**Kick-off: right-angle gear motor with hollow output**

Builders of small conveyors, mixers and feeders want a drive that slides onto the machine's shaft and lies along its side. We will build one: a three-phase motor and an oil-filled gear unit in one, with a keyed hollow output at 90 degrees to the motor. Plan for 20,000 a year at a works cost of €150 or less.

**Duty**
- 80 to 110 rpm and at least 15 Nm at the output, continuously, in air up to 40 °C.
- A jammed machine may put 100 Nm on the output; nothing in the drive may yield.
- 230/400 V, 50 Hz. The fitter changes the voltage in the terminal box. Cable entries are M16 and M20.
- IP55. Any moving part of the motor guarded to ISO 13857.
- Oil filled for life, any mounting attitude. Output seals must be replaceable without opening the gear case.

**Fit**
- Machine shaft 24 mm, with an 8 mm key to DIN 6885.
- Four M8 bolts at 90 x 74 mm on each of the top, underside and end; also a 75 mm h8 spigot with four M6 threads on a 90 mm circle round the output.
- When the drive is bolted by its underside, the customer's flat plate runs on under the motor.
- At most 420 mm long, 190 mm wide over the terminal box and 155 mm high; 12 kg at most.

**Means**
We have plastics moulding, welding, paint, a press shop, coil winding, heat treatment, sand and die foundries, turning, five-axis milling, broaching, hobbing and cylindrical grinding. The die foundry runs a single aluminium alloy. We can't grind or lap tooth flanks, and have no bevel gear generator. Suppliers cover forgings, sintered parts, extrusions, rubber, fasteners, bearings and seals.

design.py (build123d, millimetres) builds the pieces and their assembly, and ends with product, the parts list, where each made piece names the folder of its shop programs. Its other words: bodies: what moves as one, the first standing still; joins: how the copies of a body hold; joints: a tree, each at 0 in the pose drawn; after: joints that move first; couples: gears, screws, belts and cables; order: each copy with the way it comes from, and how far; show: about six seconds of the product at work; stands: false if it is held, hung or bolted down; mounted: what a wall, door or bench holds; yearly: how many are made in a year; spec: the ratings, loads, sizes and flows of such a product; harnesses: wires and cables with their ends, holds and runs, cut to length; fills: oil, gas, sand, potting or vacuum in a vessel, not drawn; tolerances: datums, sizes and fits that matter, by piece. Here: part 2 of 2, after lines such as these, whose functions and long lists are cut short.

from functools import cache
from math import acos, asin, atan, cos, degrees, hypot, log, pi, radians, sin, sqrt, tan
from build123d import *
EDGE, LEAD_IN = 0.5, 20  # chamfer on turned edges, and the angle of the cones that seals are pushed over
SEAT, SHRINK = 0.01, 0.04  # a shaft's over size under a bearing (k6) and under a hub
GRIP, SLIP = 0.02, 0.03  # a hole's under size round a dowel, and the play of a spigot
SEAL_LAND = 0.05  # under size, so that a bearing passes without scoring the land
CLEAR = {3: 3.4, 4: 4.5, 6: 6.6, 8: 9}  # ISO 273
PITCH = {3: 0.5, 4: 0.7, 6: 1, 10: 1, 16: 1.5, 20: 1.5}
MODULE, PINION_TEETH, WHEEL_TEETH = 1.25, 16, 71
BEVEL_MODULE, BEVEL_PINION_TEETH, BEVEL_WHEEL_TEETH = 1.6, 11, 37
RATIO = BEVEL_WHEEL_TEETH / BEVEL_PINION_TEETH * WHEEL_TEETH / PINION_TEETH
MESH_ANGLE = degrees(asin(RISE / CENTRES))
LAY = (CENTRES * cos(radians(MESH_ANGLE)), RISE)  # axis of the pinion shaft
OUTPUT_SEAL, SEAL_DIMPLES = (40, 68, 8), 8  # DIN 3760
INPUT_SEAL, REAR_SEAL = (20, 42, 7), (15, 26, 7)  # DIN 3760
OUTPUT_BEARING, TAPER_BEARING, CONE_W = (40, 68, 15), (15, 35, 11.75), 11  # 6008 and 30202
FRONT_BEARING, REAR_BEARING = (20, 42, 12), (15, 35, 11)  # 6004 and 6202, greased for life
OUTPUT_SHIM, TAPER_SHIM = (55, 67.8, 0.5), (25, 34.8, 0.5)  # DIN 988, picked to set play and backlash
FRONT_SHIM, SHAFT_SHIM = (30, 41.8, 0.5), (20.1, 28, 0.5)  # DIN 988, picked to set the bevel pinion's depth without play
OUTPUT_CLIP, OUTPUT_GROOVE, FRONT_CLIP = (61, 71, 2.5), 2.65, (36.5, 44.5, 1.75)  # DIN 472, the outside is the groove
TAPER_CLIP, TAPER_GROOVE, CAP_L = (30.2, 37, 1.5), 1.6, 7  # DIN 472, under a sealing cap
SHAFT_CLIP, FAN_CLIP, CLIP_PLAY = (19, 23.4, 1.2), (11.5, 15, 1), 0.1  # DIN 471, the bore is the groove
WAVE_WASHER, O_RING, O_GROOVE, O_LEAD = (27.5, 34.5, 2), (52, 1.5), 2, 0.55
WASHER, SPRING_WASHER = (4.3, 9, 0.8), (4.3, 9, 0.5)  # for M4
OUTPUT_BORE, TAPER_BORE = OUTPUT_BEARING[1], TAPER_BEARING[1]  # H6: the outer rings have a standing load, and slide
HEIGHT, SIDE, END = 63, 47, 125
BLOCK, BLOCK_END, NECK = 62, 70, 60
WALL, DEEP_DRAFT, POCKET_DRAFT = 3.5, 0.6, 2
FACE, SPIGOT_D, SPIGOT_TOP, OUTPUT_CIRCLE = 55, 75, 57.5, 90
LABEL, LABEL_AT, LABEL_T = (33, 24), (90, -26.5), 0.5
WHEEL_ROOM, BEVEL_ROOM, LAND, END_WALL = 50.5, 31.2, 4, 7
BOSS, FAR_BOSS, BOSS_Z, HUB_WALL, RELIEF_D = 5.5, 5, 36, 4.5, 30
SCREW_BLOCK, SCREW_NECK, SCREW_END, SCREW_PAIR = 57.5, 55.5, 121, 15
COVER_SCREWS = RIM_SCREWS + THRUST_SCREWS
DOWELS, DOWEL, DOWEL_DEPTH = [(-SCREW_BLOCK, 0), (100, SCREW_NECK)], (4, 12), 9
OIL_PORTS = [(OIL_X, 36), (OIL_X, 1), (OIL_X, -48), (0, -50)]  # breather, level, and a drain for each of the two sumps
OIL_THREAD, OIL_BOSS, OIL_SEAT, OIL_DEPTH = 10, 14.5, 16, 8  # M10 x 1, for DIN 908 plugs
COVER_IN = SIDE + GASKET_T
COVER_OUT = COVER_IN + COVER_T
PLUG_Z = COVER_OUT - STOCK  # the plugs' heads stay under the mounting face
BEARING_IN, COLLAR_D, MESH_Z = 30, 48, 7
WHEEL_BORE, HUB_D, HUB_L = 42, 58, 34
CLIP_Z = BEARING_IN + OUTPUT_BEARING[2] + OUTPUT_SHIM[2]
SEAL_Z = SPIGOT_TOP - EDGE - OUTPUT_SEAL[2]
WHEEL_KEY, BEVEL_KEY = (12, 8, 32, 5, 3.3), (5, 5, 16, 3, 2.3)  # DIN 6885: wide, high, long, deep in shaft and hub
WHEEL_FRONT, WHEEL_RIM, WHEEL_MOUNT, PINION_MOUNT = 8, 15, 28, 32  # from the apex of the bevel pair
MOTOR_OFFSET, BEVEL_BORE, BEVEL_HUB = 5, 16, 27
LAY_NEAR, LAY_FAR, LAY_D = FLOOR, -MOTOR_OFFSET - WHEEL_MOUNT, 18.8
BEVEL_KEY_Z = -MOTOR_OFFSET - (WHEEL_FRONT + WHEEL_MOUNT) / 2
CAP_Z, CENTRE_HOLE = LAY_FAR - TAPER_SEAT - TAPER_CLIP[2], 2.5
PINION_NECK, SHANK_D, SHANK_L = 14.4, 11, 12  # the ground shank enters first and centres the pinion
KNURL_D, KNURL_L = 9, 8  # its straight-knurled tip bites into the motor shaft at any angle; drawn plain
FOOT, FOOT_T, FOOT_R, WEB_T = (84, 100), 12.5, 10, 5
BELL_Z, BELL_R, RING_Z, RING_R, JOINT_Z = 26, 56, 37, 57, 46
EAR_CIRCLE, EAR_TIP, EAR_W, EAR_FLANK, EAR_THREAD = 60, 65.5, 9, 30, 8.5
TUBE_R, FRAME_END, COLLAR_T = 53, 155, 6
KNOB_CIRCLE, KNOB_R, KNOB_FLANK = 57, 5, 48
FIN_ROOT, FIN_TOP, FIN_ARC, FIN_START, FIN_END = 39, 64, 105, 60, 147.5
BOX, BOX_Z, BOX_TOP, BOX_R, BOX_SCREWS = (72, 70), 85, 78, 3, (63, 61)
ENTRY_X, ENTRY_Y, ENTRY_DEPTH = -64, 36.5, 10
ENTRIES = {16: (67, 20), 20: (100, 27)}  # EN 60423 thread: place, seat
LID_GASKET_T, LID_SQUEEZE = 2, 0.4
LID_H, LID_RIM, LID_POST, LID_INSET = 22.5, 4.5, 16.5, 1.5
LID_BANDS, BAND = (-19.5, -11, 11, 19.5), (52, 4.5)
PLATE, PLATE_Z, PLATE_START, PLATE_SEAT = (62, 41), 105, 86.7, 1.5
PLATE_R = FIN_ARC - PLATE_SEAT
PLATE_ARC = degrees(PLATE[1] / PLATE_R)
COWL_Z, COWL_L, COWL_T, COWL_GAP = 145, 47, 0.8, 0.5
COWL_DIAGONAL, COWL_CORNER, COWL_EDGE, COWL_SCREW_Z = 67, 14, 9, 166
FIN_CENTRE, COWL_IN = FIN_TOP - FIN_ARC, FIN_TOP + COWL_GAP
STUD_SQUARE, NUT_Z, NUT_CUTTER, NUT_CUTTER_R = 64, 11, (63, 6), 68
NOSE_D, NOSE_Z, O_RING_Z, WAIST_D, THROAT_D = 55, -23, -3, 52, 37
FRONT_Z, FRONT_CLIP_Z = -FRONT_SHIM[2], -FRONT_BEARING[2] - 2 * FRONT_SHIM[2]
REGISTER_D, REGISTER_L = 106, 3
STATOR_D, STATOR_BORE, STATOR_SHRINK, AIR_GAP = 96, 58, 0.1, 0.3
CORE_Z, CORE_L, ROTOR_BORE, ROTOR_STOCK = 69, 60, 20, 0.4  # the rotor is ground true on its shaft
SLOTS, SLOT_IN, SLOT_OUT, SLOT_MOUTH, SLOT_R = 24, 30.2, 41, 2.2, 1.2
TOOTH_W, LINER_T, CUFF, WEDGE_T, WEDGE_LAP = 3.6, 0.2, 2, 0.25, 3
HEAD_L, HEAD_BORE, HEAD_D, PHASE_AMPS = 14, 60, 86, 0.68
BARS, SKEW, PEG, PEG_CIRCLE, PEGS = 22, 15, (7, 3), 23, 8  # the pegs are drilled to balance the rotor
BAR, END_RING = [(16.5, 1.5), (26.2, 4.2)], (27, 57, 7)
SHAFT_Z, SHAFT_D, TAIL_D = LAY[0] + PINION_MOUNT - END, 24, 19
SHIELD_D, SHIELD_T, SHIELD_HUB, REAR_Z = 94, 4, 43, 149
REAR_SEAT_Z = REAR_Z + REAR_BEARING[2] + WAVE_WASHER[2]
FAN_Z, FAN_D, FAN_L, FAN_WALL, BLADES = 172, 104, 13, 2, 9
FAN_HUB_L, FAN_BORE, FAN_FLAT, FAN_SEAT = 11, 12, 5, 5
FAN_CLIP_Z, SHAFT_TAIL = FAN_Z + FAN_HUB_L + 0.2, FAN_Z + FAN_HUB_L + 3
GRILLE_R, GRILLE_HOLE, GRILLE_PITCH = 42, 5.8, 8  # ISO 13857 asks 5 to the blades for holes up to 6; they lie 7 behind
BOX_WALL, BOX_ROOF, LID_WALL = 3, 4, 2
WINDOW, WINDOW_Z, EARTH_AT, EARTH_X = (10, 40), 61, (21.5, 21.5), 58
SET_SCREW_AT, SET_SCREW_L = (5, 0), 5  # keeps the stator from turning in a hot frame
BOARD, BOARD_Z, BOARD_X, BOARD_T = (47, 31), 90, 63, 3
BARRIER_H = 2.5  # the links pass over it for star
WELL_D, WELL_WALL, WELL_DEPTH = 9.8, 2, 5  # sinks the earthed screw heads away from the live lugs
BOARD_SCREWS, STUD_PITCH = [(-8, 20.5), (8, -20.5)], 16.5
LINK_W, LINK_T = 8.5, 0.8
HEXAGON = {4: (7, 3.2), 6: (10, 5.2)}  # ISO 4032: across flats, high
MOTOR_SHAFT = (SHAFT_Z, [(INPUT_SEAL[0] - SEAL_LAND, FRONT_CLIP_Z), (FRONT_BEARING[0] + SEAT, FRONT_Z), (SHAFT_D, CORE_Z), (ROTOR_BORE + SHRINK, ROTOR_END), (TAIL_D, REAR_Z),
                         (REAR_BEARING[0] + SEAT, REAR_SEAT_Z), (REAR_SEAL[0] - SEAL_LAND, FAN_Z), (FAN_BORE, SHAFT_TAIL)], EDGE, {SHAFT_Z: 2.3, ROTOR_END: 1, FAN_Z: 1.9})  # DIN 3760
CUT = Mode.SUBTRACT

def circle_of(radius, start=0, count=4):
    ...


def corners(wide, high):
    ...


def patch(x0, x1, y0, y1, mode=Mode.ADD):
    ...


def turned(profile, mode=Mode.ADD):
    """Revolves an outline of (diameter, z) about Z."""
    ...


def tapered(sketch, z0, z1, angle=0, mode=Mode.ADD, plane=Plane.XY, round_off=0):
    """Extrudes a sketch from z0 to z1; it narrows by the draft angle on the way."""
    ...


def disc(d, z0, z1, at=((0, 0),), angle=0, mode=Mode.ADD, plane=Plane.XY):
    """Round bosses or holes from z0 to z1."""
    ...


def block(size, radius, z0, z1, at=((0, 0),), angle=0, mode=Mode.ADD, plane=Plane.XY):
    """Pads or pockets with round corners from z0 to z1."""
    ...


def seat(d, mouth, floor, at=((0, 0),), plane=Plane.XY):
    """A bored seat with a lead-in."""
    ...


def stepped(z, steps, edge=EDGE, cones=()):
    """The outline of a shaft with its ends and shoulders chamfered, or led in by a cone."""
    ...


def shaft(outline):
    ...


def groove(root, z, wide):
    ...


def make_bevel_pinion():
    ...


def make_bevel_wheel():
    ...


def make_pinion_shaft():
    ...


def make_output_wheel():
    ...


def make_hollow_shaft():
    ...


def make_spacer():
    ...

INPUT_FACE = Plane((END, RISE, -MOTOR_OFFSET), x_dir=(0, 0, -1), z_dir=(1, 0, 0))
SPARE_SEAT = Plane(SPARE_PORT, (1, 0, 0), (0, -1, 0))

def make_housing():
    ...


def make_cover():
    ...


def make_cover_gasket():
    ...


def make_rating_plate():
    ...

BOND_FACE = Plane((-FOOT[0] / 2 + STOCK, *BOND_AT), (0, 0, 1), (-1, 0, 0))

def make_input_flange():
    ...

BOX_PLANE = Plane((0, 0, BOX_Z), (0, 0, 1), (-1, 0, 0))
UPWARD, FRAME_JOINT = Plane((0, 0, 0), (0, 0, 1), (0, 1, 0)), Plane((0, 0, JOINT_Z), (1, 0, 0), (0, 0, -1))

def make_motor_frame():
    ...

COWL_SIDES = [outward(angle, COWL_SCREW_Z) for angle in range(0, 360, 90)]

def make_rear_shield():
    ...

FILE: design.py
def slot(inset=0, start=SLOT_IN, mouth_r=0):
    """A stator slot between parallel-sided teeth, on +X."""
    lean = pi / SLOTS
    ends = [(r, r * tan(lean) - (TOOTH_W / 2 + inset) / cos(lean)) for r in (start, SLOT_OUT - inset)]
    with BuildSketch() as section:
        Polygon(*[(r, -half) for r, half in ends], *reversed(ends))
        fillet(section.vertices().group_by(Axis.X)[-1], SLOT_R - inset)
        if mouth_r:
            fillet(section.vertices().group_by(Axis.X)[0], mouth_r)
    return section.sketch


def make_stator_core():
    room = slot()
    with BuildPart() as core:
        with BuildSketch():
            Circle((STATOR_D + STATOR_SHRINK) / 2)
            Circle(STATOR_BORE / 2, mode=CUT)
            with PolarLocations(0, SLOTS):
                add(room, mode=CUT)
            with PolarLocations(SLOT_IN, SLOTS):
                Rectangle(3, SLOT_MOUTH, mode=CUT)
        extrude(amount=CORE_L)
    return core.part


def make_slot_liner():
    with BuildPart() as liner:
        tapered(slot(), -CUFF, CORE_L + CUFF)
        tapered(slot(LINER_T), -CUFF, CORE_L + CUFF, mode=CUT)
    return liner.part


def wedge_section():
    """A U of film whose legs lap the liner."""
    with BuildSketch() as section:
        add(slot(LINER_T, SLOT_IN, 2 * WEDGE_T))
        add(slot(LINER_T + WEDGE_T, SLOT_IN + WEDGE_T, WEDGE_T), mode=CUT)
        patch(SLOT_IN + WEDGE_LAP, SLOT_OUT, -SLOT_IN, SLOT_IN, CUT)
    return section.sketch


def make_slot_wedge():
    with BuildPart() as wedge:
        tapered(wedge_section(), -CUFF, CORE_L + CUFF)
    return wedge.part


def make_winding():
    side = slot(LINER_T, SLOT_IN + WEDGE_LAP) + slot(LINER_T + WEDGE_T, SLOT_IN + WEDGE_T, WEDGE_T)
    with BuildPart() as winding:
        with BuildSketch(Plane.XZ):
            with Locations(*[((HEAD_D + HEAD_BORE) / 4, z) for z in (-CUFF - HEAD_L / 2, CORE_L + CUFF + HEAD_L / 2)]):
                RectangleRounded((HEAD_D - HEAD_BORE) / 2, HEAD_L, 3)
        revolve(axis=Axis.Z)
        with BuildSketch() as sides:
            with PolarLocations(0, SLOTS):
                add(side)
        tapered(sides.sketch, -HEAD_L / 2, CORE_L + HEAD_L / 2)
    return winding.part


def rotor_bar():
    """Pear-shaped, between parallel-sided teeth."""
    (inner, narrow), (outer, wide) = BAR
    with BuildSketch() as section:
        with BuildLine():
            for side in (1, -1):
                Line((inner, side * narrow / 2), (outer, side * wide / 2))
            for r, half in ((inner, -narrow / 2), (outer, wide / 2)):
                ThreePointArc((r, half), (r + half, 0), (r, -half))
        make_face()
    return Solid.extrude_linear_with_rotation(section.face(), (0, 0, 0), (0, 0, CORE_L), SKEW)


def make_rotor_core(stock=0):
    bar = rotor_bar()
    with BuildPart() as core:
        disc(STATOR_BORE - 2 * AIR_GAP + stock, 0, CORE_L)
        disc(ROTOR_BORE, 0, CORE_L, mode=CUT)
        with PolarLocations(0, BARS):
            add(bar, mode=CUT)
    return core.part


def end_rings():
    bore, outside, thick = END_RING
    with BuildPart() as rings:
        for z, way in ((0, -1), (CORE_L, 1)):
            end = z + way * thick
            turned([(bore, z), (outside, z), (outside - 1, end), (bore + 1, end)])
            disc(PEG[0], end, end + way * PEG[1], circle_of(PEG_CIRCLE, count=PEGS), 5)
    return rings.part


def make_rotor_cage():
    bar = rotor_bar()
    with BuildPart() as cage:
        add(end_rings())
        with PolarLocations(0, BARS):
            add(bar)
    return cage.part


SHAFT_GROOVES = [(SHAFT_CLIP, FRONT_CLIP_Z - SHAFT_CLIP[2]), (FAN_CLIP, FAN_CLIP_Z - CLIP_PLAY)]


def make_motor_shaft():
    with BuildPart() as spindle:
        shaft(stepped(*MOTOR_SHAFT))
        for (root, _, thick), z in SHAFT_GROOVES:
            groove(root, z, thick + CLIP_PLAY)
        seat(SHANK_D, SHAFT_Z, SHAFT_Z + SHANK_L)
        disc(SHANK_D - 0.3, SHAFT_Z, SHAFT_Z + SHANK_L + 0.6, mode=CUT)
        disc(KNURL_D, SHAFT_Z, SHAFT_Z + SHANK_L + KNURL_L + 1, mode=CUT)
        with BuildSketch() as flat:
            patch(FAN_FLAT, FAN_BORE, -FAN_BORE, FAN_BORE)
        tapered(flat.sketch, FAN_Z, SHAFT_TAIL, mode=CUT)
    return spindle.part


def make_fan():
    with BuildPart() as fan:
        disc(FAN_D, 0, FAN_WALL, angle=2)
        with BuildSketch() as blades:
            with PolarLocations(0, BLADES):
                patch(FAN_BORE / 2 + 1, FAN_D / 2 - 0.5, -0.9, 0.9)
        tapered(blades.sketch, 1, FAN_L, 1)
        disc(FAN_BORE + 10, FAN_HUB_L - 3, FAN_L, angle=-60, mode=CUT)
        disc(FAN_BORE + 5, 0, FAN_HUB_L, angle=1)
        with BuildSketch() as bore:
            Circle(FAN_BORE / 2 - SHRINK)
            patch(FAN_FLAT, FAN_BORE, -FAN_BORE, FAN_BORE, CUT)
        tapered(bore.sketch, FAN_HUB_L, 0, mode=CUT)
        tapered(bore.sketch, FAN_SEAT, FAN_HUB_L, -0.6, CUT)
    return fan.part


def cowl_form(grow, rim=0):
    """The cowl's inside, grown: four sides that follow the fins and four flats between them."""
    with BuildPart() as form:
        with BuildSketch() as section:
            Rectangle(2 * (COWL_DIAGONAL + grow), 2 * (COWL_DIAGONAL + grow), rotation=45)
            for centre in circle_of(FIN_CENTRE):
                with Locations(Location(centre, 45)):
                    Circle(FIN_ARC + COWL_GAP + grow, mode=Mode.INTERSECT)
            fillet(section.vertices(), COWL_CORNER + grow)
        tapered(section.sketch, rim, COWL_L - COWL_T + grow)
        fillet(form.edges().group_by(Axis.Z)[-1], COWL_EDGE + grow)
    return form.part


GRILLE = [(a * GRILLE_PITCH, b * GRILLE_PITCH) for a in range(-5, 6) for b in range(-5, 6) if 1.5 < hypot(a, b) < GRILLE_R / GRILLE_PITCH]


def make_cowl():
    outside, inside = cowl_form(COWL_T), cowl_form(0)
    with BuildPart() as cowl:
        add(outside)
        add(inside, mode=CUT)
        block((GRILLE_HOLE, GRILLE_HOLE), 1, COWL_L - 2, COWL_L, GRILLE, mode=CUT)
        for side in (Plane.YZ, Plane.XZ):
            disc(CLEAR[3], -COWL_DIAGONAL, COWL_DIAGONAL, [(0, COWL_SCREW_Z - COWL_Z)], mode=CUT, plane=side)
    return cowl.part


def make_motor_plate():
    with BuildPart() as plate:
        with BuildSketch(Plane.XZ):
            patch(PLATE_R, PLATE_R + LABEL_T, -PLATE[0] / 2, PLATE[0] / 2)
        revolve(axis=Axis.Z, revolution_arc=PLATE_ARC)
    return plate.part


# Terminal box

def make_terminal_lid():
    (long, high), screws = BOX, corners(*BOX_SCREWS)
    post = long - BOX_SCREWS[0]
    with BuildPart() as lid:
        block(BOX, BOX_R, 0, LID_POST, angle=1.5)
        with BuildSketch() as recesses:
            Rectangle(2 * long, high - 2 * post)
            Rectangle(long - 2 * post, 2 * high)
        tapered(recesses.sketch, LID_RIM, LID_H, -3, CUT)
        block((long - 2 * LID_INSET, high - 2 * LID_INSET), BOX_R, 0, LID_H, angle=1.5)
        fillet(lid.edges().group_by(Axis.Z)[-1], 1.5)
        block((2 * post - 0.5, 2 * post - 0.5), post / 2 - 0.5, LID_POST, LID_H, corners(long, high), -3, CUT)
        block(BAND, 1, LID_H, LID_H + 0.6, [(0, y) for y in LID_BANDS], 30)
        tapered(lid_mouth(), 0, LID_H - LID_WALL, POCKET_DRAFT, CUT, round_off=0.6)
        disc(CLEAR[4], LID_POST, 0, screws, -2.3, CUT)
    return lid.part


def lid_mouth():
    with BuildSketch() as mouth:
        Rectangle(*[side - 2 * (LID_INSET + LID_WALL) for side in BOX])
        with Locations(*corners(*BOX)):
            RectangleRounded(23, 23, 6, mode=CUT)
        fillet([v for v in mouth.vertices() if min(BOX[0] / 2 - abs(v.X), BOX[1] / 2 - abs(v.Y)) < WALL], 1.5)
    return mouth.sketch


def make_lid_gasket():
    with BuildPart() as gasket:
        block(BOX, BOX_R, 0, LID_GASKET_T)
        tapered(lid_mouth(), 0, LID_GASKET_T, mode=CUT)
        disc(CLEAR[4], 0, LID_GASKET_T, corners(*BOX_SCREWS), mode=CUT)
    return gasket.part


STUDS = [(column * STUD_PITCH, row * STUD_PITCH / 2) for row in (1, -1) for column in (-1, 0, 1)]


def make_terminal_board():
    well = WELL_D + 2 * WELL_WALL
    with BuildPart() as board:
        block(BOARD, 3, 0, BOARD_T, angle=2)
        block((well, well + 8), well / 2 - 0.5, 0, BOARD_T, [(x, 0.8 * y) for x, y in BOARD_SCREWS], 2)
        disc(well - 0.4, 0, -WELL_DEPTH, BOARD_SCREWS, 1)
        disc(WELL_D, BOARD_T, BOARD_T - WELL_DEPTH, BOARD_SCREWS, 2, CUT)
        block((1.8, 28), 0.6, BOARD_T, BOARD_T + BARRIER_H, [(side * STUD_PITCH / 2, 0) for side in (1, -1)], 1)
        disc(12, 0, -4, STUDS, 2)
        with BuildSketch() as heads:
            with Locations(*STUDS):
                RegularPolygon(HEXAGON[4][0] / 2 + 0.05, 6, major_radius=False)
        tapered(heads.sketch, 0, -4, -1, CUT)
        disc(4.3, 0, BOARD_T, STUDS, mode=CUT)
        disc(CLEAR[4], -WELL_DEPTH, 0, BOARD_SCREWS, mode=CUT)
    return board.part


def make_link():
    with BuildPart() as link:
        block((LINK_W, STUD_PITCH + LINK_W), 3, 0, LINK_T)
        disc(CLEAR[4], 0, LINK_T, STUDS[1::3], mode=CUT)
    return link.part


# Bought parts

def make_ring(bore, outside, width, edge=0):
    with BuildPart() as ring:
        disc(outside, 0, width)
        disc(bore, 0, width, mode=CUT)
        if edge:
            chamfer(ring.edges().filter_by(GeomType.CIRCLE), edge)
    return ring.part


def make_bearing(bore, outside, width):  # the rings without balls, cage and seals
    shoulder = bore + 0.32 * (outside - bore)
    return make_ring(bore, shoulder, width, EDGE), make_ring(shoulder + 0.2 * (outside - bore), outside, width, EDGE)


def make_taper_bearing():
    """ISO 355 30202: the cone with its rollers, back face on z = 0, and the cup."""
    bore, outside, width = TAPER_BEARING
    with BuildPart() as cone:
        turned([(bore + 1, 0), (23, 0), (23, 1.75), (30.9, 1.75), (26.9, 10.25), (21, 10.25), (21, CONE_W), (bore, CONE_W), (bore, 0.5)])
    with BuildPart() as cup:
        turned([(31, 1.75), (outside, 1.75), (outside, width - 0.5), (outside - 1, width), (27, width), (27, 10.25)])
    return cone.part, cup.part


def make_seal(bore, outside, width, dimples=0):
    """A shaft seal with its closed side at z = width."""
    band = (bore + outside) / 2
    with BuildPart() as seal:
        turned([(outside - 1, 0), (outside, 0.5), (outside, width), (band + 3, width), (band + 2.5, width - 0.5), (band - 2.5, width - 0.5), (band - 3, width),
                (bore + 0.4, width), (bore + 1.5, width - 2), (bore - SEAL_LAND, 2), (bore - SEAL_LAND, 1.5), (bore + 1.5, 0.5), (bore + 4, 0.5), (bore + 4, width - 2.5), (outside - 4, width - 2.5), (outside - 4, 0)])
        if dimples:
            disc(2, width, width - 1.2, circle_of(band / 2, 20, dimples), mode=CUT)
    return seal.part


def make_bore_cap():
    with BuildPart() as cap:
        shaft(stepped(0, [(TAPER_BORE, CAP_L)]))
        disc(TAPER_BORE - 4, 0, CAP_L - 2, mode=CUT)
    return cap.part


def make_split_ring(bore, outside, thick):  # a circlip as fitted, without its lugs
    with BuildPart() as clip:
        add(make_ring(bore, outside, thick))
        with Locations((outside / 2, 0)):
            Box(outside, bore / 6, 3 * thick, mode=CUT)
    return clip.part


def make_wave_washer(bore, outside, high, thick=0.4):
    with BuildPart() as washer:
        rims = [Edge.make_spline([(x, y, (high - thick) * sin(k * pi / 8) ** 2) for k, (x, y) in enumerate(circle_of(d / 2, count=24))], periodic=True) for d in (bore, outside)]
        add(Solid.extrude(Face.make_surface_from_curves(*rims), (0, 0, thick)))
    return washer.part


def make_o_ring():
    with BuildPart() as ring:
        Torus(sum(O_RING) / 2, O_RING[1] / 2)
    return ring.part


def make_key(wide, high, long, *_):
    with BuildPart() as key:
        with BuildSketch(Plane.YZ):
            SlotOverall(long, wide, rotation=90)
        extrude(amount=high)
    return key.part


def make_pin(d, start, end):
    with BuildPart() as pin:
        shaft(stepped(start, [(d, end)], d / 10))
    return pin.part


def hexagon(flats, z0, z1, mode=Mode.ADD):
    with BuildSketch() as section:
        RegularPolygon(flats / 2, 6, major_radius=False)
    tapered(section.sketch, z0, z1, mode=mode)


def make_screw(d, length, head, high, round_off, socket=0, slots=()):
    with BuildPart() as screw:
        disc(head, 0, high)
        fillet(screw.edges().sort_by(Axis.Z)[-1], round_off)
        turned([(0, 0), (d, 0), (d, 0.5 - length), (d - 1, -length), (0, -length)])
        if socket:
            hexagon(socket, high, high - min(0.7 * socket, 4), CUT)
        for size in slots:
            block(size, 0.2, high, high / 2, mode=CUT)
    return screw.part


def make_pan_screw(length):
    return make_screw(4, length, 8, 3.1, 1.8, slots=[(4.4, 1), (1, 4.4)])


def make_set_screw():
    with BuildPart() as screw:
        add(make_pin(4, -SET_SCREW_L, 0))
        hexagon(2, 0, -2, CUT)
    return screw.part


def make_breather():  # its valve lies in the shank and vents through the socket
    with BuildPart() as breather:
        add(make_screw(OIL_THREAD, OIL_DEPTH, 14, 3, 0.5, 5))
        disc(4, -OIL_DEPTH, -3, mode=CUT)
    return breather.part


def make_cup_plug():  # M16 x 1.5
    with BuildPart() as cup:
        add(make_screw(16, 8, 19.5, 1.4, 0.8))
        disc(14.5, 1.4, -2, angle=15, mode=CUT)
        block((10, 1.6), 0.2, -2, -4, mode=CUT)
    return cup.part


def make_terminal():
    with BuildPart() as bolt:
        hexagon(HEXAGON[4][0], 0, 2.8)
        disc(4, 0, -16)
    return bolt.part


def make_nut(d):
    with BuildPart() as nut:
        hexagon(HEXAGON[d][0], 0, HEXAGON[d][1])
        disc(d, 0, d, mode=CUT)
    return nut.part


# Places. Teeth stand in gaps when the output keyway points down toward the motor.
OUTPUT_TURN = MESH_ANGLE + 26.5 * 360 / WHEEL_TEETH
ROTOR_TURN = MESH_ANGLE * BEVEL_WHEEL_TEETH / BEVEL_PINION_TEETH
FLIP = Rot(180, 0, 0)
UNIT = Pos(0, 0, HEIGHT) * Plane.XZ.location
OUTPUT = UNIT * Rot(0, 0, OUTPUT_TURN)
LAYSHAFT = UNIT * Pos(*LAY) * Rot(0, 0, MESH_ANGLE + 180)
MOTOR = UNIT * INPUT_FACE.location
ROTOR = MOTOR * Rot(0, 0, ROTOR_TURN)
IN_BOX = MOTOR * BOX_PLANE.location
ON_BOARD = IN_BOX * Pos(BOARD_Z - BOX_Z, 0, BOARD_X)
LID_Z = BOX_TOP + LID_GASKET_T - LID_SQUEEZE
LINK_Z = BOARD_T + HEXAGON[4][1]

if __name__ == "__main__":
    output_in, output_out = make_bearing(*OUTPUT_BEARING)
    front_in, front_out = make_bearing(*FRONT_BEARING)
    rear_in, rear_out = make_bearing(*REAR_BEARING)
    cone, cup = make_taper_bearing()
    liner, wedge, nut, short_screw = make_slot_liner(), make_slot_wedge(), make_nut(4), make_pan_screw(8)
    button_screw, oil_plug = make_screw(4, 16, 7.6, 2.2, 1.9, 2.5), make_screw(OIL_THREAD, OIL_DEPTH, 14, 3, 0.5, 5)
    sides = [UNIT, UNIT * FLIP]
    ends = [LAYSHAFT * Pos(0, 0, LAY_NEAR), LAYSHAFT * Pos(0, 0, LAY_FAR) * FLIP]
    ports = [*[UNIT * Pos(x, y, -PLUG_Z) * FLIP for x, y in OIL_PORTS], UNIT * SPARE_SEAT.location]
    entries = [MOTOR * UPWARD.location * Pos(z, ENTRY_X, ENTRY_Y) for z, _ in ENTRIES.values()]
    slots = [MOTOR * Pos(0, 0, CORE_Z) * place for place in PolarLocations(0, SLOTS)]
    posts = [ON_BOARD * Pos(x, y, BOARD_T - WELL_DEPTH) for x, y in BOARD_SCREWS]
    terminals = [ON_BOARD * Pos(x, y, LINK_Z + LINK_T) for x, y in STUDS]
    earth, bond, sprung = IN_BOX * Pos(*EARTH_AT, EARTH_X + WASHER[2]), MOTOR * BOND_FACE.location, Pos(0, 0, SPRING_WASHER[2])
    assembly = Compound(children=[
        UNIT * make_housing(),  # Housing-1
        UNIT * make_cover(),  # Cover-1
        UNIT * Pos(0, 0, -COVER_IN) * make_cover_gasket(),  # Cover gasket-1
        *[UNIT * Pos(x, y, -COVER_OUT) * FLIP * button_screw for x, y in COVER_SCREWS],  # Cover screw, thread lock
        *[UNIT * Pos(x, y, -COVER_OUT) * make_pin(DOWEL[0], 0, DOWEL[1]) for x, y in DOWELS],  # Dowel
        ports[0] * make_breather(),  # Breather plug-1
        *[port * oil_plug for port in ports[1:]],  # Oil plug
        UNIT * Pos(*LABEL_AT, SIDE) * make_rating_plate(),  # Rating plate-1
        OUTPUT * make_hollow_shaft(),  # Hollow shaft-1
        OUTPUT * Pos(0, 0, MESH_Z) * make_output_wheel(),  # Output wheel-1
        OUTPUT * Pos(WHEEL_BORE / 2 - WHEEL_KEY[3], 0, MESH_Z) * make_key(*WHEEL_KEY),  # Wheel key-1
        OUTPUT * Pos(0, 0, -BEARING_IN) * make_spacer(),  # Spacer-1
        *[side * Pos(0, 0, BEARING_IN) * output_in for side in sides],  # Output bearing inner
        *[side * Pos(0, 0, BEARING_IN) * output_out for side in sides],  # Output bearing outer
        *[side * Pos(0, 0, CLIP_Z) * FLIP * make_ring(*OUTPUT_SHIM) for side in sides],  # Output shim
        *[side * Pos(0, 0, CLIP_Z) * make_split_ring(*OUTPUT_CLIP) for side in sides],  # Output circlip
        *[side * Pos(0, 0, SEAL_Z) * make_seal(*OUTPUT_SEAL, SEAL_DIMPLES) for side in sides],  # Output seal
        LAYSHAFT * make_pinion_shaft(),  # Pinion shaft-1
        LAYSHAFT * Pos(0, 0, -MOTOR_OFFSET) * FLIP * make_bevel_wheel(),  # Bevel wheel-1
        LAYSHAFT * Pos(BEVEL_BORE / 2 - BEVEL_KEY[3], 0, BEVEL_KEY_Z) * make_key(*BEVEL_KEY),  # Bevel key-1
        *[end * cone for end in ends],  # Taper bearing inner
        *[end * cup for end in ends],  # Taper bearing outer
        *[end * Pos(0, 0, TAPER_BEARING[2]) * make_ring(*TAPER_SHIM) for end in ends],  # Taper shim
        LAYSHAFT * Pos(0, 0, CAP_Z) * make_split_ring(*TAPER_CLIP),  # Taper circlip-1
        LAYSHAFT * Pos(0, 0, CAP_Z) * FLIP * make_bore_cap(),  # Bore cap-1
        MOTOR * make_input_flange(),  # Input flange-1
        MOTOR * Pos(0, 0, O_RING_Z) * make_o_ring(),  # O-ring-1
        *[MOTOR * Pos(x, y, 18.5) * make_pin(6, -30, 0) for x, y in corners(STUD_SQUARE, STUD_SQUARE)],  # Flange stud, thread lock
        *[MOTOR * Pos(x, y, NUT_Z) * make_nut(6) for x, y in corners(STUD_SQUARE, STUD_SQUARE)],  # Flange nut, thread lock
        bond * sprung * short_screw,  # Bonding screw-1
        MOTOR * Pos(0, 0, NOSE_Z + EDGE) * make_seal(*INPUT_SEAL),  # Input seal-1
        MOTOR * Pos(0, 0, FRONT_Z) * FLIP * front_in,  # Front bearing inner-1
        MOTOR * Pos(0, 0, FRONT_Z) * FLIP * front_out,  # Front bearing outer-1
        *[MOTOR * Pos(0, 0, z) * make_ring(*FRONT_SHIM) for z in (FRONT_Z, FRONT_CLIP_Z)],  # Front shim
        MOTOR * Pos(0, 0, FRONT_CLIP_Z) * FLIP * make_split_ring(*FRONT_CLIP),  # Front circlip-1
        ROTOR * Pos(0, 0, FRONT_CLIP_Z) * make_ring(*SHAFT_SHIM),  # Shaft shim-1
        ROTOR * Pos(0, 0, FRONT_CLIP_Z) * FLIP * make_split_ring(*SHAFT_CLIP),  # Shaft circlip-1
        ROTOR * make_motor_shaft(),  # Motor shaft-1
        ROTOR * Pos(0, 0, SHAFT_Z - PINION_MOUNT) * make_bevel_pinion(),  # Bevel pinion-1
        ROTOR * Pos(0, 0, CORE_Z) * make_rotor_core(),  # Rotor core-1
        ROTOR * Pos(0, 0, CORE_Z) * make_rotor_cage(),  # Rotor cage-1
        MOTOR * make_motor_frame(),  # Motor frame-1
        *[MOTOR * Pos(x, y, RING_Z) * FLIP * button_screw for x, y in circle_of(EAR_CIRCLE)],  # Frame screw, thread lock
        MOTOR * Pos(0, 0, CORE_Z) * make_stator_core(),  # Stator core-1
        IN_BOX * Pos(*SET_SCREW_AT, (STATOR_D + STATOR_SHRINK) / 2 + SET_SCREW_L) * make_set_screw(),  # Set screw, thread lock-1
        *[place * liner for place in slots],  # Slot liner
        *[place * wedge for place in slots],  # Slot wedge
        MOTOR * Pos(0, 0, CORE_Z) * make_winding(),  # Winding-1
        MOTOR * make_rear_shield(),  # Rear shield-1
        *[MOTOR * Pos(x, y, FRAME_END + SHIELD_T) * make_screw(4, 12, 7, 4, 0.4, 3) for x, y in circle_of(KNOB_CIRCLE, 45)],  # Shield screw, thread lock
        MOTOR * Pos(0, 0, REAR_Z) * rear_in,  # Rear bearing inner-1
        MOTOR * Pos(0, 0, REAR_Z) * rear_out,  # Rear bearing outer-1
        MOTOR * Pos(0, 0, REAR_SEAT_Z) * FLIP * make_wave_washer(*WAVE_WASHER),  # Wave washer-1
        MOTOR * Pos(0, 0, REAR_SEAT_Z) * make_seal(*REAR_SEAL),  # Rear seal-1
        ROTOR * Pos(0, 0, FAN_Z) * make_fan(),  # Fan-1
        ROTOR * Pos(0, 0, FAN_CLIP_Z) * make_split_ring(*FAN_CLIP),  # Fan circlip-1
        MOTOR * Pos(0, 0, COWL_Z) * make_cowl(),  # Cowl-1
        *[MOTOR * side.offset(COWL_IN + COWL_T).location * make_screw(3, 6, 5.7, 1.65, 1.4, 2) for side in COWL_SIDES],  # Cowl screw, thread lock
        MOTOR * Pos(0, FIN_CENTRE, PLATE_Z) * Rot(0, 0, PLATE_START) * make_motor_plate(),  # Motor plate-1
        ON_BOARD * make_terminal_board(),  # Terminal board-1
        *[post * sprung * make_pan_screw(10) for post in posts],  # Board screw
        *[ON_BOARD * Pos(x, y) * FLIP * make_terminal() for x, y in STUDS],  # Terminal
        *[ON_BOARD * Pos(x, y, z) * nut for z in (BOARD_T, LINK_Z + LINK_T + SPRING_WASHER[2]) for x, y in STUDS],  # Terminal nut
        *[ON_BOARD * Pos(x, 0, LINK_Z) * make_link() for x, _ in STUDS[:3]],  # Link
        earth * FLIP * make_ring(*WASHER),  # Earth washer-1
        earth * sprung * short_screw,  # Earth screw-1
        *[place * make_ring(*SPRING_WASHER) for place in (*terminals, *posts, earth, bond)],  # Spring washer
        IN_BOX * Pos(0, 0, BOX_TOP) * make_lid_gasket(),  # Lid gasket-1
        IN_BOX * Pos(0, 0, LID_Z) * make_terminal_lid(),  # Terminal lid-1
        *[IN_BOX * Pos(x, y, LID_Z + LID_POST) * make_pan_screw(25) for x, y in corners(*BOX_SCREWS)],  # Lid screw
        entries[0] * make_cup_plug(),  # Small entry plug-1
        entries[1] * Rot(0, 0, -45) * make_screw(20, 8, 28, 3, 1, slots=[(18, 1.6)]),  # Large entry plug-1
    ])


def copies(name, last, first=1):
    return [f"{name}-{k}" for k in range(first, last + 1)]


def locked(name, count=4):
    return copies(f"{name}, thread lock", count)


def bearing(name, k=1):
    return [f"{name} bearing inner-{k}", f"{name} bearing outer-{k}"]


def put(what, way=None, travel=0, **more):
    return {"put": [what] if isinstance(what, str) else what, **({"from": way, "travel": travel} if way else {}), **more}


def spot(place, *at):
    return [round(v, 2) for v in (place * Pos(*at)).position]


FRONT, BACK, LEFT, RIGHT, TOP, BELOW = [0, -1, 0], [0, 1, 0], [-1, 0, 0], [1, 0, 0], [0, 0, 1], [0, 0, -1]
SILVER, DIE_CAST, GEAR_STEEL = "#b9c7d6 paint", "aluminium A380", "case-hardening steel 20MnCr5"
MADE = {
    "Housing": (DIE_CAST, SILVER), "Cover": (DIE_CAST, SILVER), "Input flange": (DIE_CAST, SILVER), "Motor frame": (DIE_CAST, SILVER),
    "Rear shield": (DIE_CAST, SILVER), "Terminal lid": (DIE_CAST, SILVER), "Cowl": ("steel DC01", SILVER),
    "Output wheel": (GEAR_STEEL, "steel"), "Pinion shaft": (GEAR_STEEL, "steel"), "Bevel wheel": (GEAR_STEEL, "steel"), "Bevel pinion": (GEAR_STEEL, "steel"),
    "Hollow shaft": ("steel C45", "steel"), "Motor shaft": ("steel C45", "steel"), "Spacer": ("structural steel S355", "steel"),
    "Stator core": ("electrical steel M400-50A", "steel"), "Rotor core": ("electrical steel M400-50A", "steel"),
    "Rotor cage": (DIE_CAST, "aluminium"),
    "Winding": ("copper winding", "copper"),  # three phases with film between their heads, drawn as one body
    "Slot liner": ("polyester film", "white plastic"), "Slot wedge": ("polyester film", "white plastic"),
    "Fan": ("PP", "black plastic"), "Terminal board": ("PBT-GF30 V0", "white plastic"), "Link": ("brass C260", "brass"),
    "Cover gasket": ("kraft paper", "grey plastic"),  # soft, oil-proof jointing paper
    "Lid gasket": ("rubber EPDM", "light grey rubber"),
    "Rating plate": ("aluminium 1050-H14", "#dc1430 paint"), "Motor plate": ("aluminium 1050-H14", "#7fabd0 paint"),
}
NITRILE, CLIP = {"material": "rubber NBR", "finish": "black rubber"}, {"material": "spring steel", "finish": "blackened steel", "flexible": True}
STEEL, BRASS, NYLON = {"material": "steel C45", "finish": "steel"}, {"material": "brass C260", "finish": "brass"}, {"material": "PA6", "finish": SILVER}
ZINC, STAINLESS = {"finish": "zinc steel"}, {"finish": "stainless steel"}


def plug(d):
    return {"threads": [{"male": True, "d": d, "pitch": PITCH[d], "from": [0, 0, 0], "to": [0, 0, -8]}]}


BOUGHT = {
    **{f"{name} bearing {ring}": (kind, {}) for ring in ("inner", "outer") for name, kind in
       (("Output", "BEARING 6008"), ("Front", "BEARING 6004"), ("Rear", "BEARING 6202"))},
    **{f"Taper bearing {ring}": (f"tapered roller bearing 30202 {part}", {"material": "bearing steel 100Cr6", "finish": "steel"}) for ring, part in (("inner", "cone"), ("outer", "cup"))},
    # The seals' rubber jackets are 0.25 over and their lips 1 under the sizes drawn
    "Output seal": ("shaft seal DIN 3760 AS 40x68x8", NITRILE), "Input seal": ("shaft seal DIN 3760 AS 20x42x7", NITRILE),
    "Rear seal": ("shaft seal DIN 3760 AS 15x26x7", NITRILE), "O-ring": ("ORING 52x1.5", NITRILE), "Bore cap": ("sealing cap 35x7, NBR over steel", NITRILE),
    "Output circlip": ("circlip DIN 472 68x2.5", CLIP), "Front circlip": ("circlip DIN 472 42x1.75", CLIP), "Taper circlip": ("circlip DIN 472 35x1.5", CLIP),
    "Shaft circlip": ("circlip DIN 471 20x1.2", CLIP), "Fan circlip": ("circlip DIN 471 12x1", CLIP),
    "Wave washer": ("wave spring washer 27.5x34.5x0.4, 3 free, 65 N at 2", CLIP), "Spring washer": ("DIN137 M4", ZINC),
    "Output shim": ("shim DIN 988 55x68x0.5", STEEL), "Taper shim": ("shim DIN 988 25x35x0.5", STEEL),
    "Front shim": ("shim DIN 988 30x42x0.5", STEEL), "Shaft shim": ("shim DIN 988 20x28x0.5", STEEL),
    "Wheel key": ("parallel key DIN 6885 A 12x8x32", STEEL), "Bevel key": ("parallel key DIN 6885 A 5x5x16", STEEL),
    "Oil plug": ("screw plug DIN 908 M10x1 with NBR seal", STEEL | ZINC | plug(10)),
    "Breather plug": ("breather vent plug M10x1, flat socket head, with NBR seal, 0.3 bar", BRASS | plug(10)),
    "Small entry plug": ("blanking plug M16x1.5 with seal, IP68", NYLON | plug(16)), "Large entry plug": ("blanking plug M20x1.5 with seal, IP68", NYLON | plug(20)),
    "Flange stud, thread lock": ("ROD M6x30", {}), "Flange nut, thread lock": ("ISO4032 M6", {}), "Set screw, thread lock": ("ISO4026 M4x5", {}),
    "Cover screw, thread lock": ("ISO7380 M4x16", ZINC), "Frame screw, thread lock": ("ISO7380 M4x16", ZINC),
    "Shield screw, thread lock": ("ISO4762 M4x12", ZINC), "Cowl screw, thread lock": ("ISO7380 M3x6", ZINC),
    "Dowel": ("ISO2338 4x12", STAINLESS), "Bonding screw": ("ISO7045 M4x8", STAINLESS), "Earth screw": ("ISO7045 M4x8", {}), "Earth washer": ("ISO7089 M4", {}),
    "Board screw": ("ISO7045 M4x10", {}), "Lid screw": ("ISO7045 M4x25", STAINLESS), "Terminal": ("ISO4017 M4x16", BRASS), "Terminal nut": ("ISO4032 M4", BRASS),
}
PRESSED = {  # the frame is warmed for the stator; all else is pressed cold
    "Housing-1": ["Output seal-1", *copies("Dowel", 2)], "Cover-1": ["Output seal-2", "Bore cap-1"],
    "Hollow shaft-1": ["Output wheel-1", *copies("Output bearing inner", 2)], "Pinion shaft-1": ["Bevel wheel-1", *copies("Taper bearing inner", 2)],
    "Motor shaft-1": ["Bevel pinion-1", "Rotor core-1", "Front bearing inner-1", "Rear bearing inner-1", "Fan-1"],
    "Input flange-1": ["Input seal-1"], "Motor frame-1": ["Stator core-1"], "Rear shield-1": ["Rear seal-1"],
}


def fit(d, z, size, at=(0, 0), plane=Plane.XY, position=0.03):
    return {"at": spot(plane.location, at[0] + d / 2, at[1], z), "size": size, "position": position, "ra": 1.6}

# The face that each piece seats on, then its close fits
FITS = {
    "Housing": ([SCREW_PAIR / 2, BLOCK - 2, -SIDE], fit(OUTPUT_BORE, BOSS_Z, "H6"), fit(TAPER_BORE, LAY_NEAR + 5, "H6", LAY), fit(NOSE_D, -END_WALL / 2, "H7", plane=INPUT_FACE),
                fit(SPIGOT_D, FACE + 1, "h8", position=0.05), *[fit(DOWEL[0] - GRIP, 4 - SIDE, "H7", at) for at in DOWELS]),
    "Cover": ([SCREW_PAIR / 2, BLOCK - 2, -COVER_IN], fit(OUTPUT_BORE, -BOSS_Z, "H6"), fit(TAPER_BORE, LAY_FAR - 5, "H6", LAY),
              fit(SPIGOT_D, -FACE - 1, "h8", position=0.05), *[fit(DOWEL[0] + SLIP, -COVER_IN - 2, "H7", at) for at in DOWELS]),
    "Input flange": ([0, FOOT[1] / 2 - 2, 0], fit(NOSE_D - SLIP, NOSE_Z / 2, "js7"), fit(FRONT_BEARING[1], -5, "H6"), fit(REGISTER_D, JOINT_Z - 2, "H7")),
    "Motor frame": ([0, RING_R - 2, JOINT_Z], fit(REGISTER_D - SLIP, JOINT_Z - 1, "js7"), fit(STATOR_D, PLATE_Z, "JS7"), fit(SHIELD_D, FRAME_END - 2, "H7")),
    "Rear shield": ([0, TUBE_R - 2, FRAME_END], fit(SHIELD_D - SLIP, FRAME_END - 1, "js7"), fit(REAR_BEARING[1], FRAME_END, "H6")),
}

# Leads: the winding's six ends, each to its terminal; the links join them in delta for 230 V
# Each ring lug lies between link and spring washer; its thickness is left out of the stack
LEADS = dict(zip(("U1", "V1", "W1", "W2", "U2", "V2"), STUDS))
LEAD_LENGTHS, LEAD_ENDS, LEAD_RUNS, LEAD_WIRES = (40, 50, 65), {}, [], []
for k, (name, (x, y)) in enumerate(LEADS.items()):
    side, column = (1, k) if y > 0 else (-1, k - 3)
    LEAD_ENDS[name] = {"on": f"Terminal-{k + 1}", "by": "ring M4", "at": spot(ON_BOARD, x, y, LINK_Z + LINK_T), "out": [-0.6, 0, 0.8 * side], "row": FRONT}
    across = side * (16 - 4 * column)
    LEAD_ENDS["coil " + name] = {"on": "Winding-1", "by": "lead", "at": spot(IN_BOX, WINDOW_Z - BOX_Z, across, sqrt(HEAD_D ** 2 / 4 - across ** 2)), "out": FRONT}
    LEAD_RUNS.append(["coil " + name, LEAD_LENGTHS[column], name])
    LEAD_WIRES.append([f"L{column + 1}", f"coil {name}.1", f"{name}.1", "0.5 mm2 silicone " + {"U": "black", "V": "brown", "W": "grey"}[name[0]], PHASE_AMPS])

SLOT_LINERS, SLOT_WEDGES, SPRING_WASHERS = copies("Slot liner", SLOTS), copies("Slot wedge", SLOTS), copies("Spring washer", 10)

product = {
    "name": "Helical bevel gear motor",
    "yearly": 20000,
    "pieces": {**{name: {"folder": name.lower().replace(" ", "_"), "material": material, "finish": finish} for name, (material, finish) in MADE.items()},
               **{name: {"bought": kind, **more} for name, (kind, more) in BOUGHT.items()}},
    "bodies": {
        "case": ["Housing-1"],
        "rotor": ["Motor shaft-1", *PRESSED["Motor shaft-1"], "Rotor cage-1", "Shaft shim-1", "Shaft circlip-1", "Fan circlip-1"],
        "layshaft": ["Pinion shaft-1", *PRESSED["Pinion shaft-1"], "Bevel key-1"],
        "output": ["Hollow shaft-1", *PRESSED["Hollow shaft-1"], "Wheel key-1", "Spacer-1"],
    },
    "joins": [
        *[[part, host, "press"] for host, parts in PRESSED.items() for part in parts],
        ["Rotor cage-1", "Rotor core-1", "overmould"], ["Rating plate-1", "Housing-1", "glue"], ["Motor plate-1", "Motor frame-1", "glue"],
        *[[film, part, "glue"] for film in SLOT_LINERS + SLOT_WEDGES for part in ("Stator core-1", "Winding-1")],  # impregnating varnish
    ],
    "joints": [
        {"name": "motor", "type": "hinge", "on": "case", "moves": "rotor", "at": spot(MOTOR, 0, 0, 0), "axis": RIGHT},
        {"name": "layshaft", "type": "hinge", "on": "case", "moves": "layshaft", "at": spot(LAYSHAFT, 0, 0, 0), "axis": FRONT},
        {"name": "output", "type": "hinge", "on": "case", "moves": "output", "at": spot(UNIT, 0, 0, 0), "axis": FRONT},
    ],
    "couples": [
        {"follows": "layshaft", "drive": "motor", "ratio": BEVEL_PINION_TEETH / BEVEL_WHEEL_TEETH, "between": ["Bevel wheel-1", "Bevel pinion-1"]},
        {"follows": "output", "drive": "layshaft", "ratio": -PINION_TEETH / WHEEL_TEETH, "between": ["Output wheel-1", "Pinion shaft-1"]},
    ],
    "order": [
        put("Housing-1"), put("Output circlip-1", FRONT, 20), put("Output shim-1", BACK, 100),
        put("Taper shim-1", BACK, 90), put("Taper bearing outer-1", BACK, 90),  # the shim is picked from the gauged seat and pinion shaft
        put(locked("Flange stud"), RIGHT, 20),
        {"group": "rotor", "steps": [
            put("Rotor core-1"), put("Rotor cage-1", RIGHT, 80), put("Motor shaft-1", LEFT, 130)]},  # the cage is cast in the core
        {"group": "stator", "steps": [
            put("Stator core-1"), put(SLOT_LINERS, LEFT, 70), put(SLOT_WEDGES, LEFT, 70),  # the wedges are drawn in with the coils
            put("Winding-1", in_place="wound"), put("Motor frame-1", RIGHT, 110), put(locked("Set screw", 1), FRONT, 35)]},
        {"group": "board", "steps": [
            put("Terminal board-1"), put(copies("Terminal", 6), BACK, 25), put(copies("Terminal nut", 6), FRONT, 20)]},
        {"group": "motor", "steps": [
            put("Input flange-1"), put("Front shim-1", LEFT, 30), put(bearing("Front"), LEFT, 30), put("Front shim-2", LEFT, 20), put("Front circlip-1", LEFT, 20),
            put("@rotor", RIGHT, 90), put("Shaft shim-1", LEFT, 30), put("Shaft circlip-1", LEFT, 30), put("Input seal-1", LEFT, 30),
            put("Bevel pinion-1", LEFT, 25), put("@stator", RIGHT, 150),
            put(locked("Frame screw"), LEFT, 90), put(bearing("Rear"), RIGHT, 40),
            {"group": "shield", "steps": [put("Rear shield-1"), put("Rear seal-1", LEFT, 30), put("Wave washer-1", LEFT, 30)]},
            put("@shield", RIGHT, 45), put(locked("Shield screw"), RIGHT, 30), put("Fan-1", RIGHT, 20), put("Fan circlip-1", RIGHT, 10), put("Cowl-1", RIGHT, 50),
            *[put(screw, way, 15) for screw, way in zip(locked("Cowl screw"), (BACK, TOP, FRONT, BELOW))],
            put("@board", FRONT, 30), put("Earth washer-1", FRONT, 30), put(SPRING_WASHERS[6:], FRONT, 30), put([*copies("Board screw", 2), "Earth screw-1", "Bonding screw-1"], FRONT, 30),
            put(copies("Link", 3), FRONT, 20), put(SPRING_WASHERS[:6], FRONT, 20), put(copies("Terminal nut", 12, 7), FRONT, 20),
            put("Lid gasket-1", FRONT, 20), put("Terminal lid-1", FRONT, 20), put(copies("Lid screw", 4), FRONT, 35),
            put(["Small entry plug-1", "Large entry plug-1"], TOP, 15), put("O-ring-1", LEFT, 60)]},
        put("@motor", RIGHT, 60),
        *[put(nut, path=[[8, 0, 0], [0, x, 0]]) for nut, (x, _) in zip(locked("Flange nut"), corners(STUD_SQUARE, STUD_SQUARE))],
        {"group": "gears", "steps": [
            put("Hollow shaft-1"), put("Wheel key-1", OUTPUT.x_axis.direction, 15), put("Output wheel-1", BACK, 90), put("Spacer-1", BACK, 60),
            put(bearing("Output"), FRONT, 40), put(bearing("Output", 2), BACK, 40),
            {"group": "layshaft", "steps": [
                put("Pinion shaft-1"), put("Bevel key-1", LAYSHAFT.x_axis.direction, 15), put("Bevel wheel-1", BACK, 40),
                put("Taper bearing inner-1", FRONT, 20), put("Taper bearing inner-2", BACK, 20)]},
            put("@layshaft", -LAYSHAFT.x_axis.direction, 40)]},
        put("@gears", BACK, 120),  # both shafts go in meshed; they and the near cup lift out again by hand if its shim must change
        put(copies("Dowel", 2), BACK, 20), put("Cover gasket-1", BACK, 30), put("Cover-1", BACK, 40), put(locked("Cover screw", len(COVER_SCREWS)), BACK, 25),
        put("Taper bearing outer-2", BACK, 30), put("Taper shim-2", BACK, 20), put("Taper circlip-1", BACK, 20),
        put("Bore cap-1", BACK, 20),  # once end play and backlash have been read on the shaft's end, with the cover tight
        put("Output shim-2", BACK, 20), put("Output circlip-2", BACK, 20), put("Output seal-2", BACK, 20), put("Output seal-1", FRONT, 20),
        put("Oil plug-4", BELOW, 15), put([*copies("Oil plug", 3), "Breather plug-1"], BACK, 15), put("Rating plate-1", FRONT, 10), put("Motor plate-1", TOP, 10),
    ],
    "harnesses": [{"name": "Winding leads", "after": "Link-1", "ends": LEAD_ENDS, "runs": LEAD_RUNS, "wires": LEAD_WIRES}],
    "show": [{"move": {"motor": 360 * RATIO}, "seconds": 6, "steady": True}],
    "fills": [{"in": "Housing-1", "of": "synthetic gear oil ISO VG 320", "litres": 0.45}],
    "tolerances": {name: {"general": "ISO 2768-mK", "datums": [face, fits[0]["at"]], "features": fits} for name, (face, *fits) in FITS.items()},
    "stands": False,
    "mounted": ["Housing-1"],
    "spec": {  # three phases, 50 Hz; the machine's panel has the fuses and the overload relay
        "volts": 230, "watts": 180, "rpm": 1400, "ip": 55, "size": [380, 170, 137], "grams": 10700,
        "mates": [["Hollow shaft-1", "keyed hub 24"], ["Housing-1", "PCD 90"], ["Motor frame-1", "M16x1.5"], ["Motor frame-1", "M20x1.5"]],
        "work": [{"drive": "motor", "by": "motor", "rated": 1230, "out": "output", "travel": round(360 / RATIO), "newtons": 17000}],
        "loads": [{"joint": "output", "newton_metres": 130}],  # the gear unit's limit
    },
}
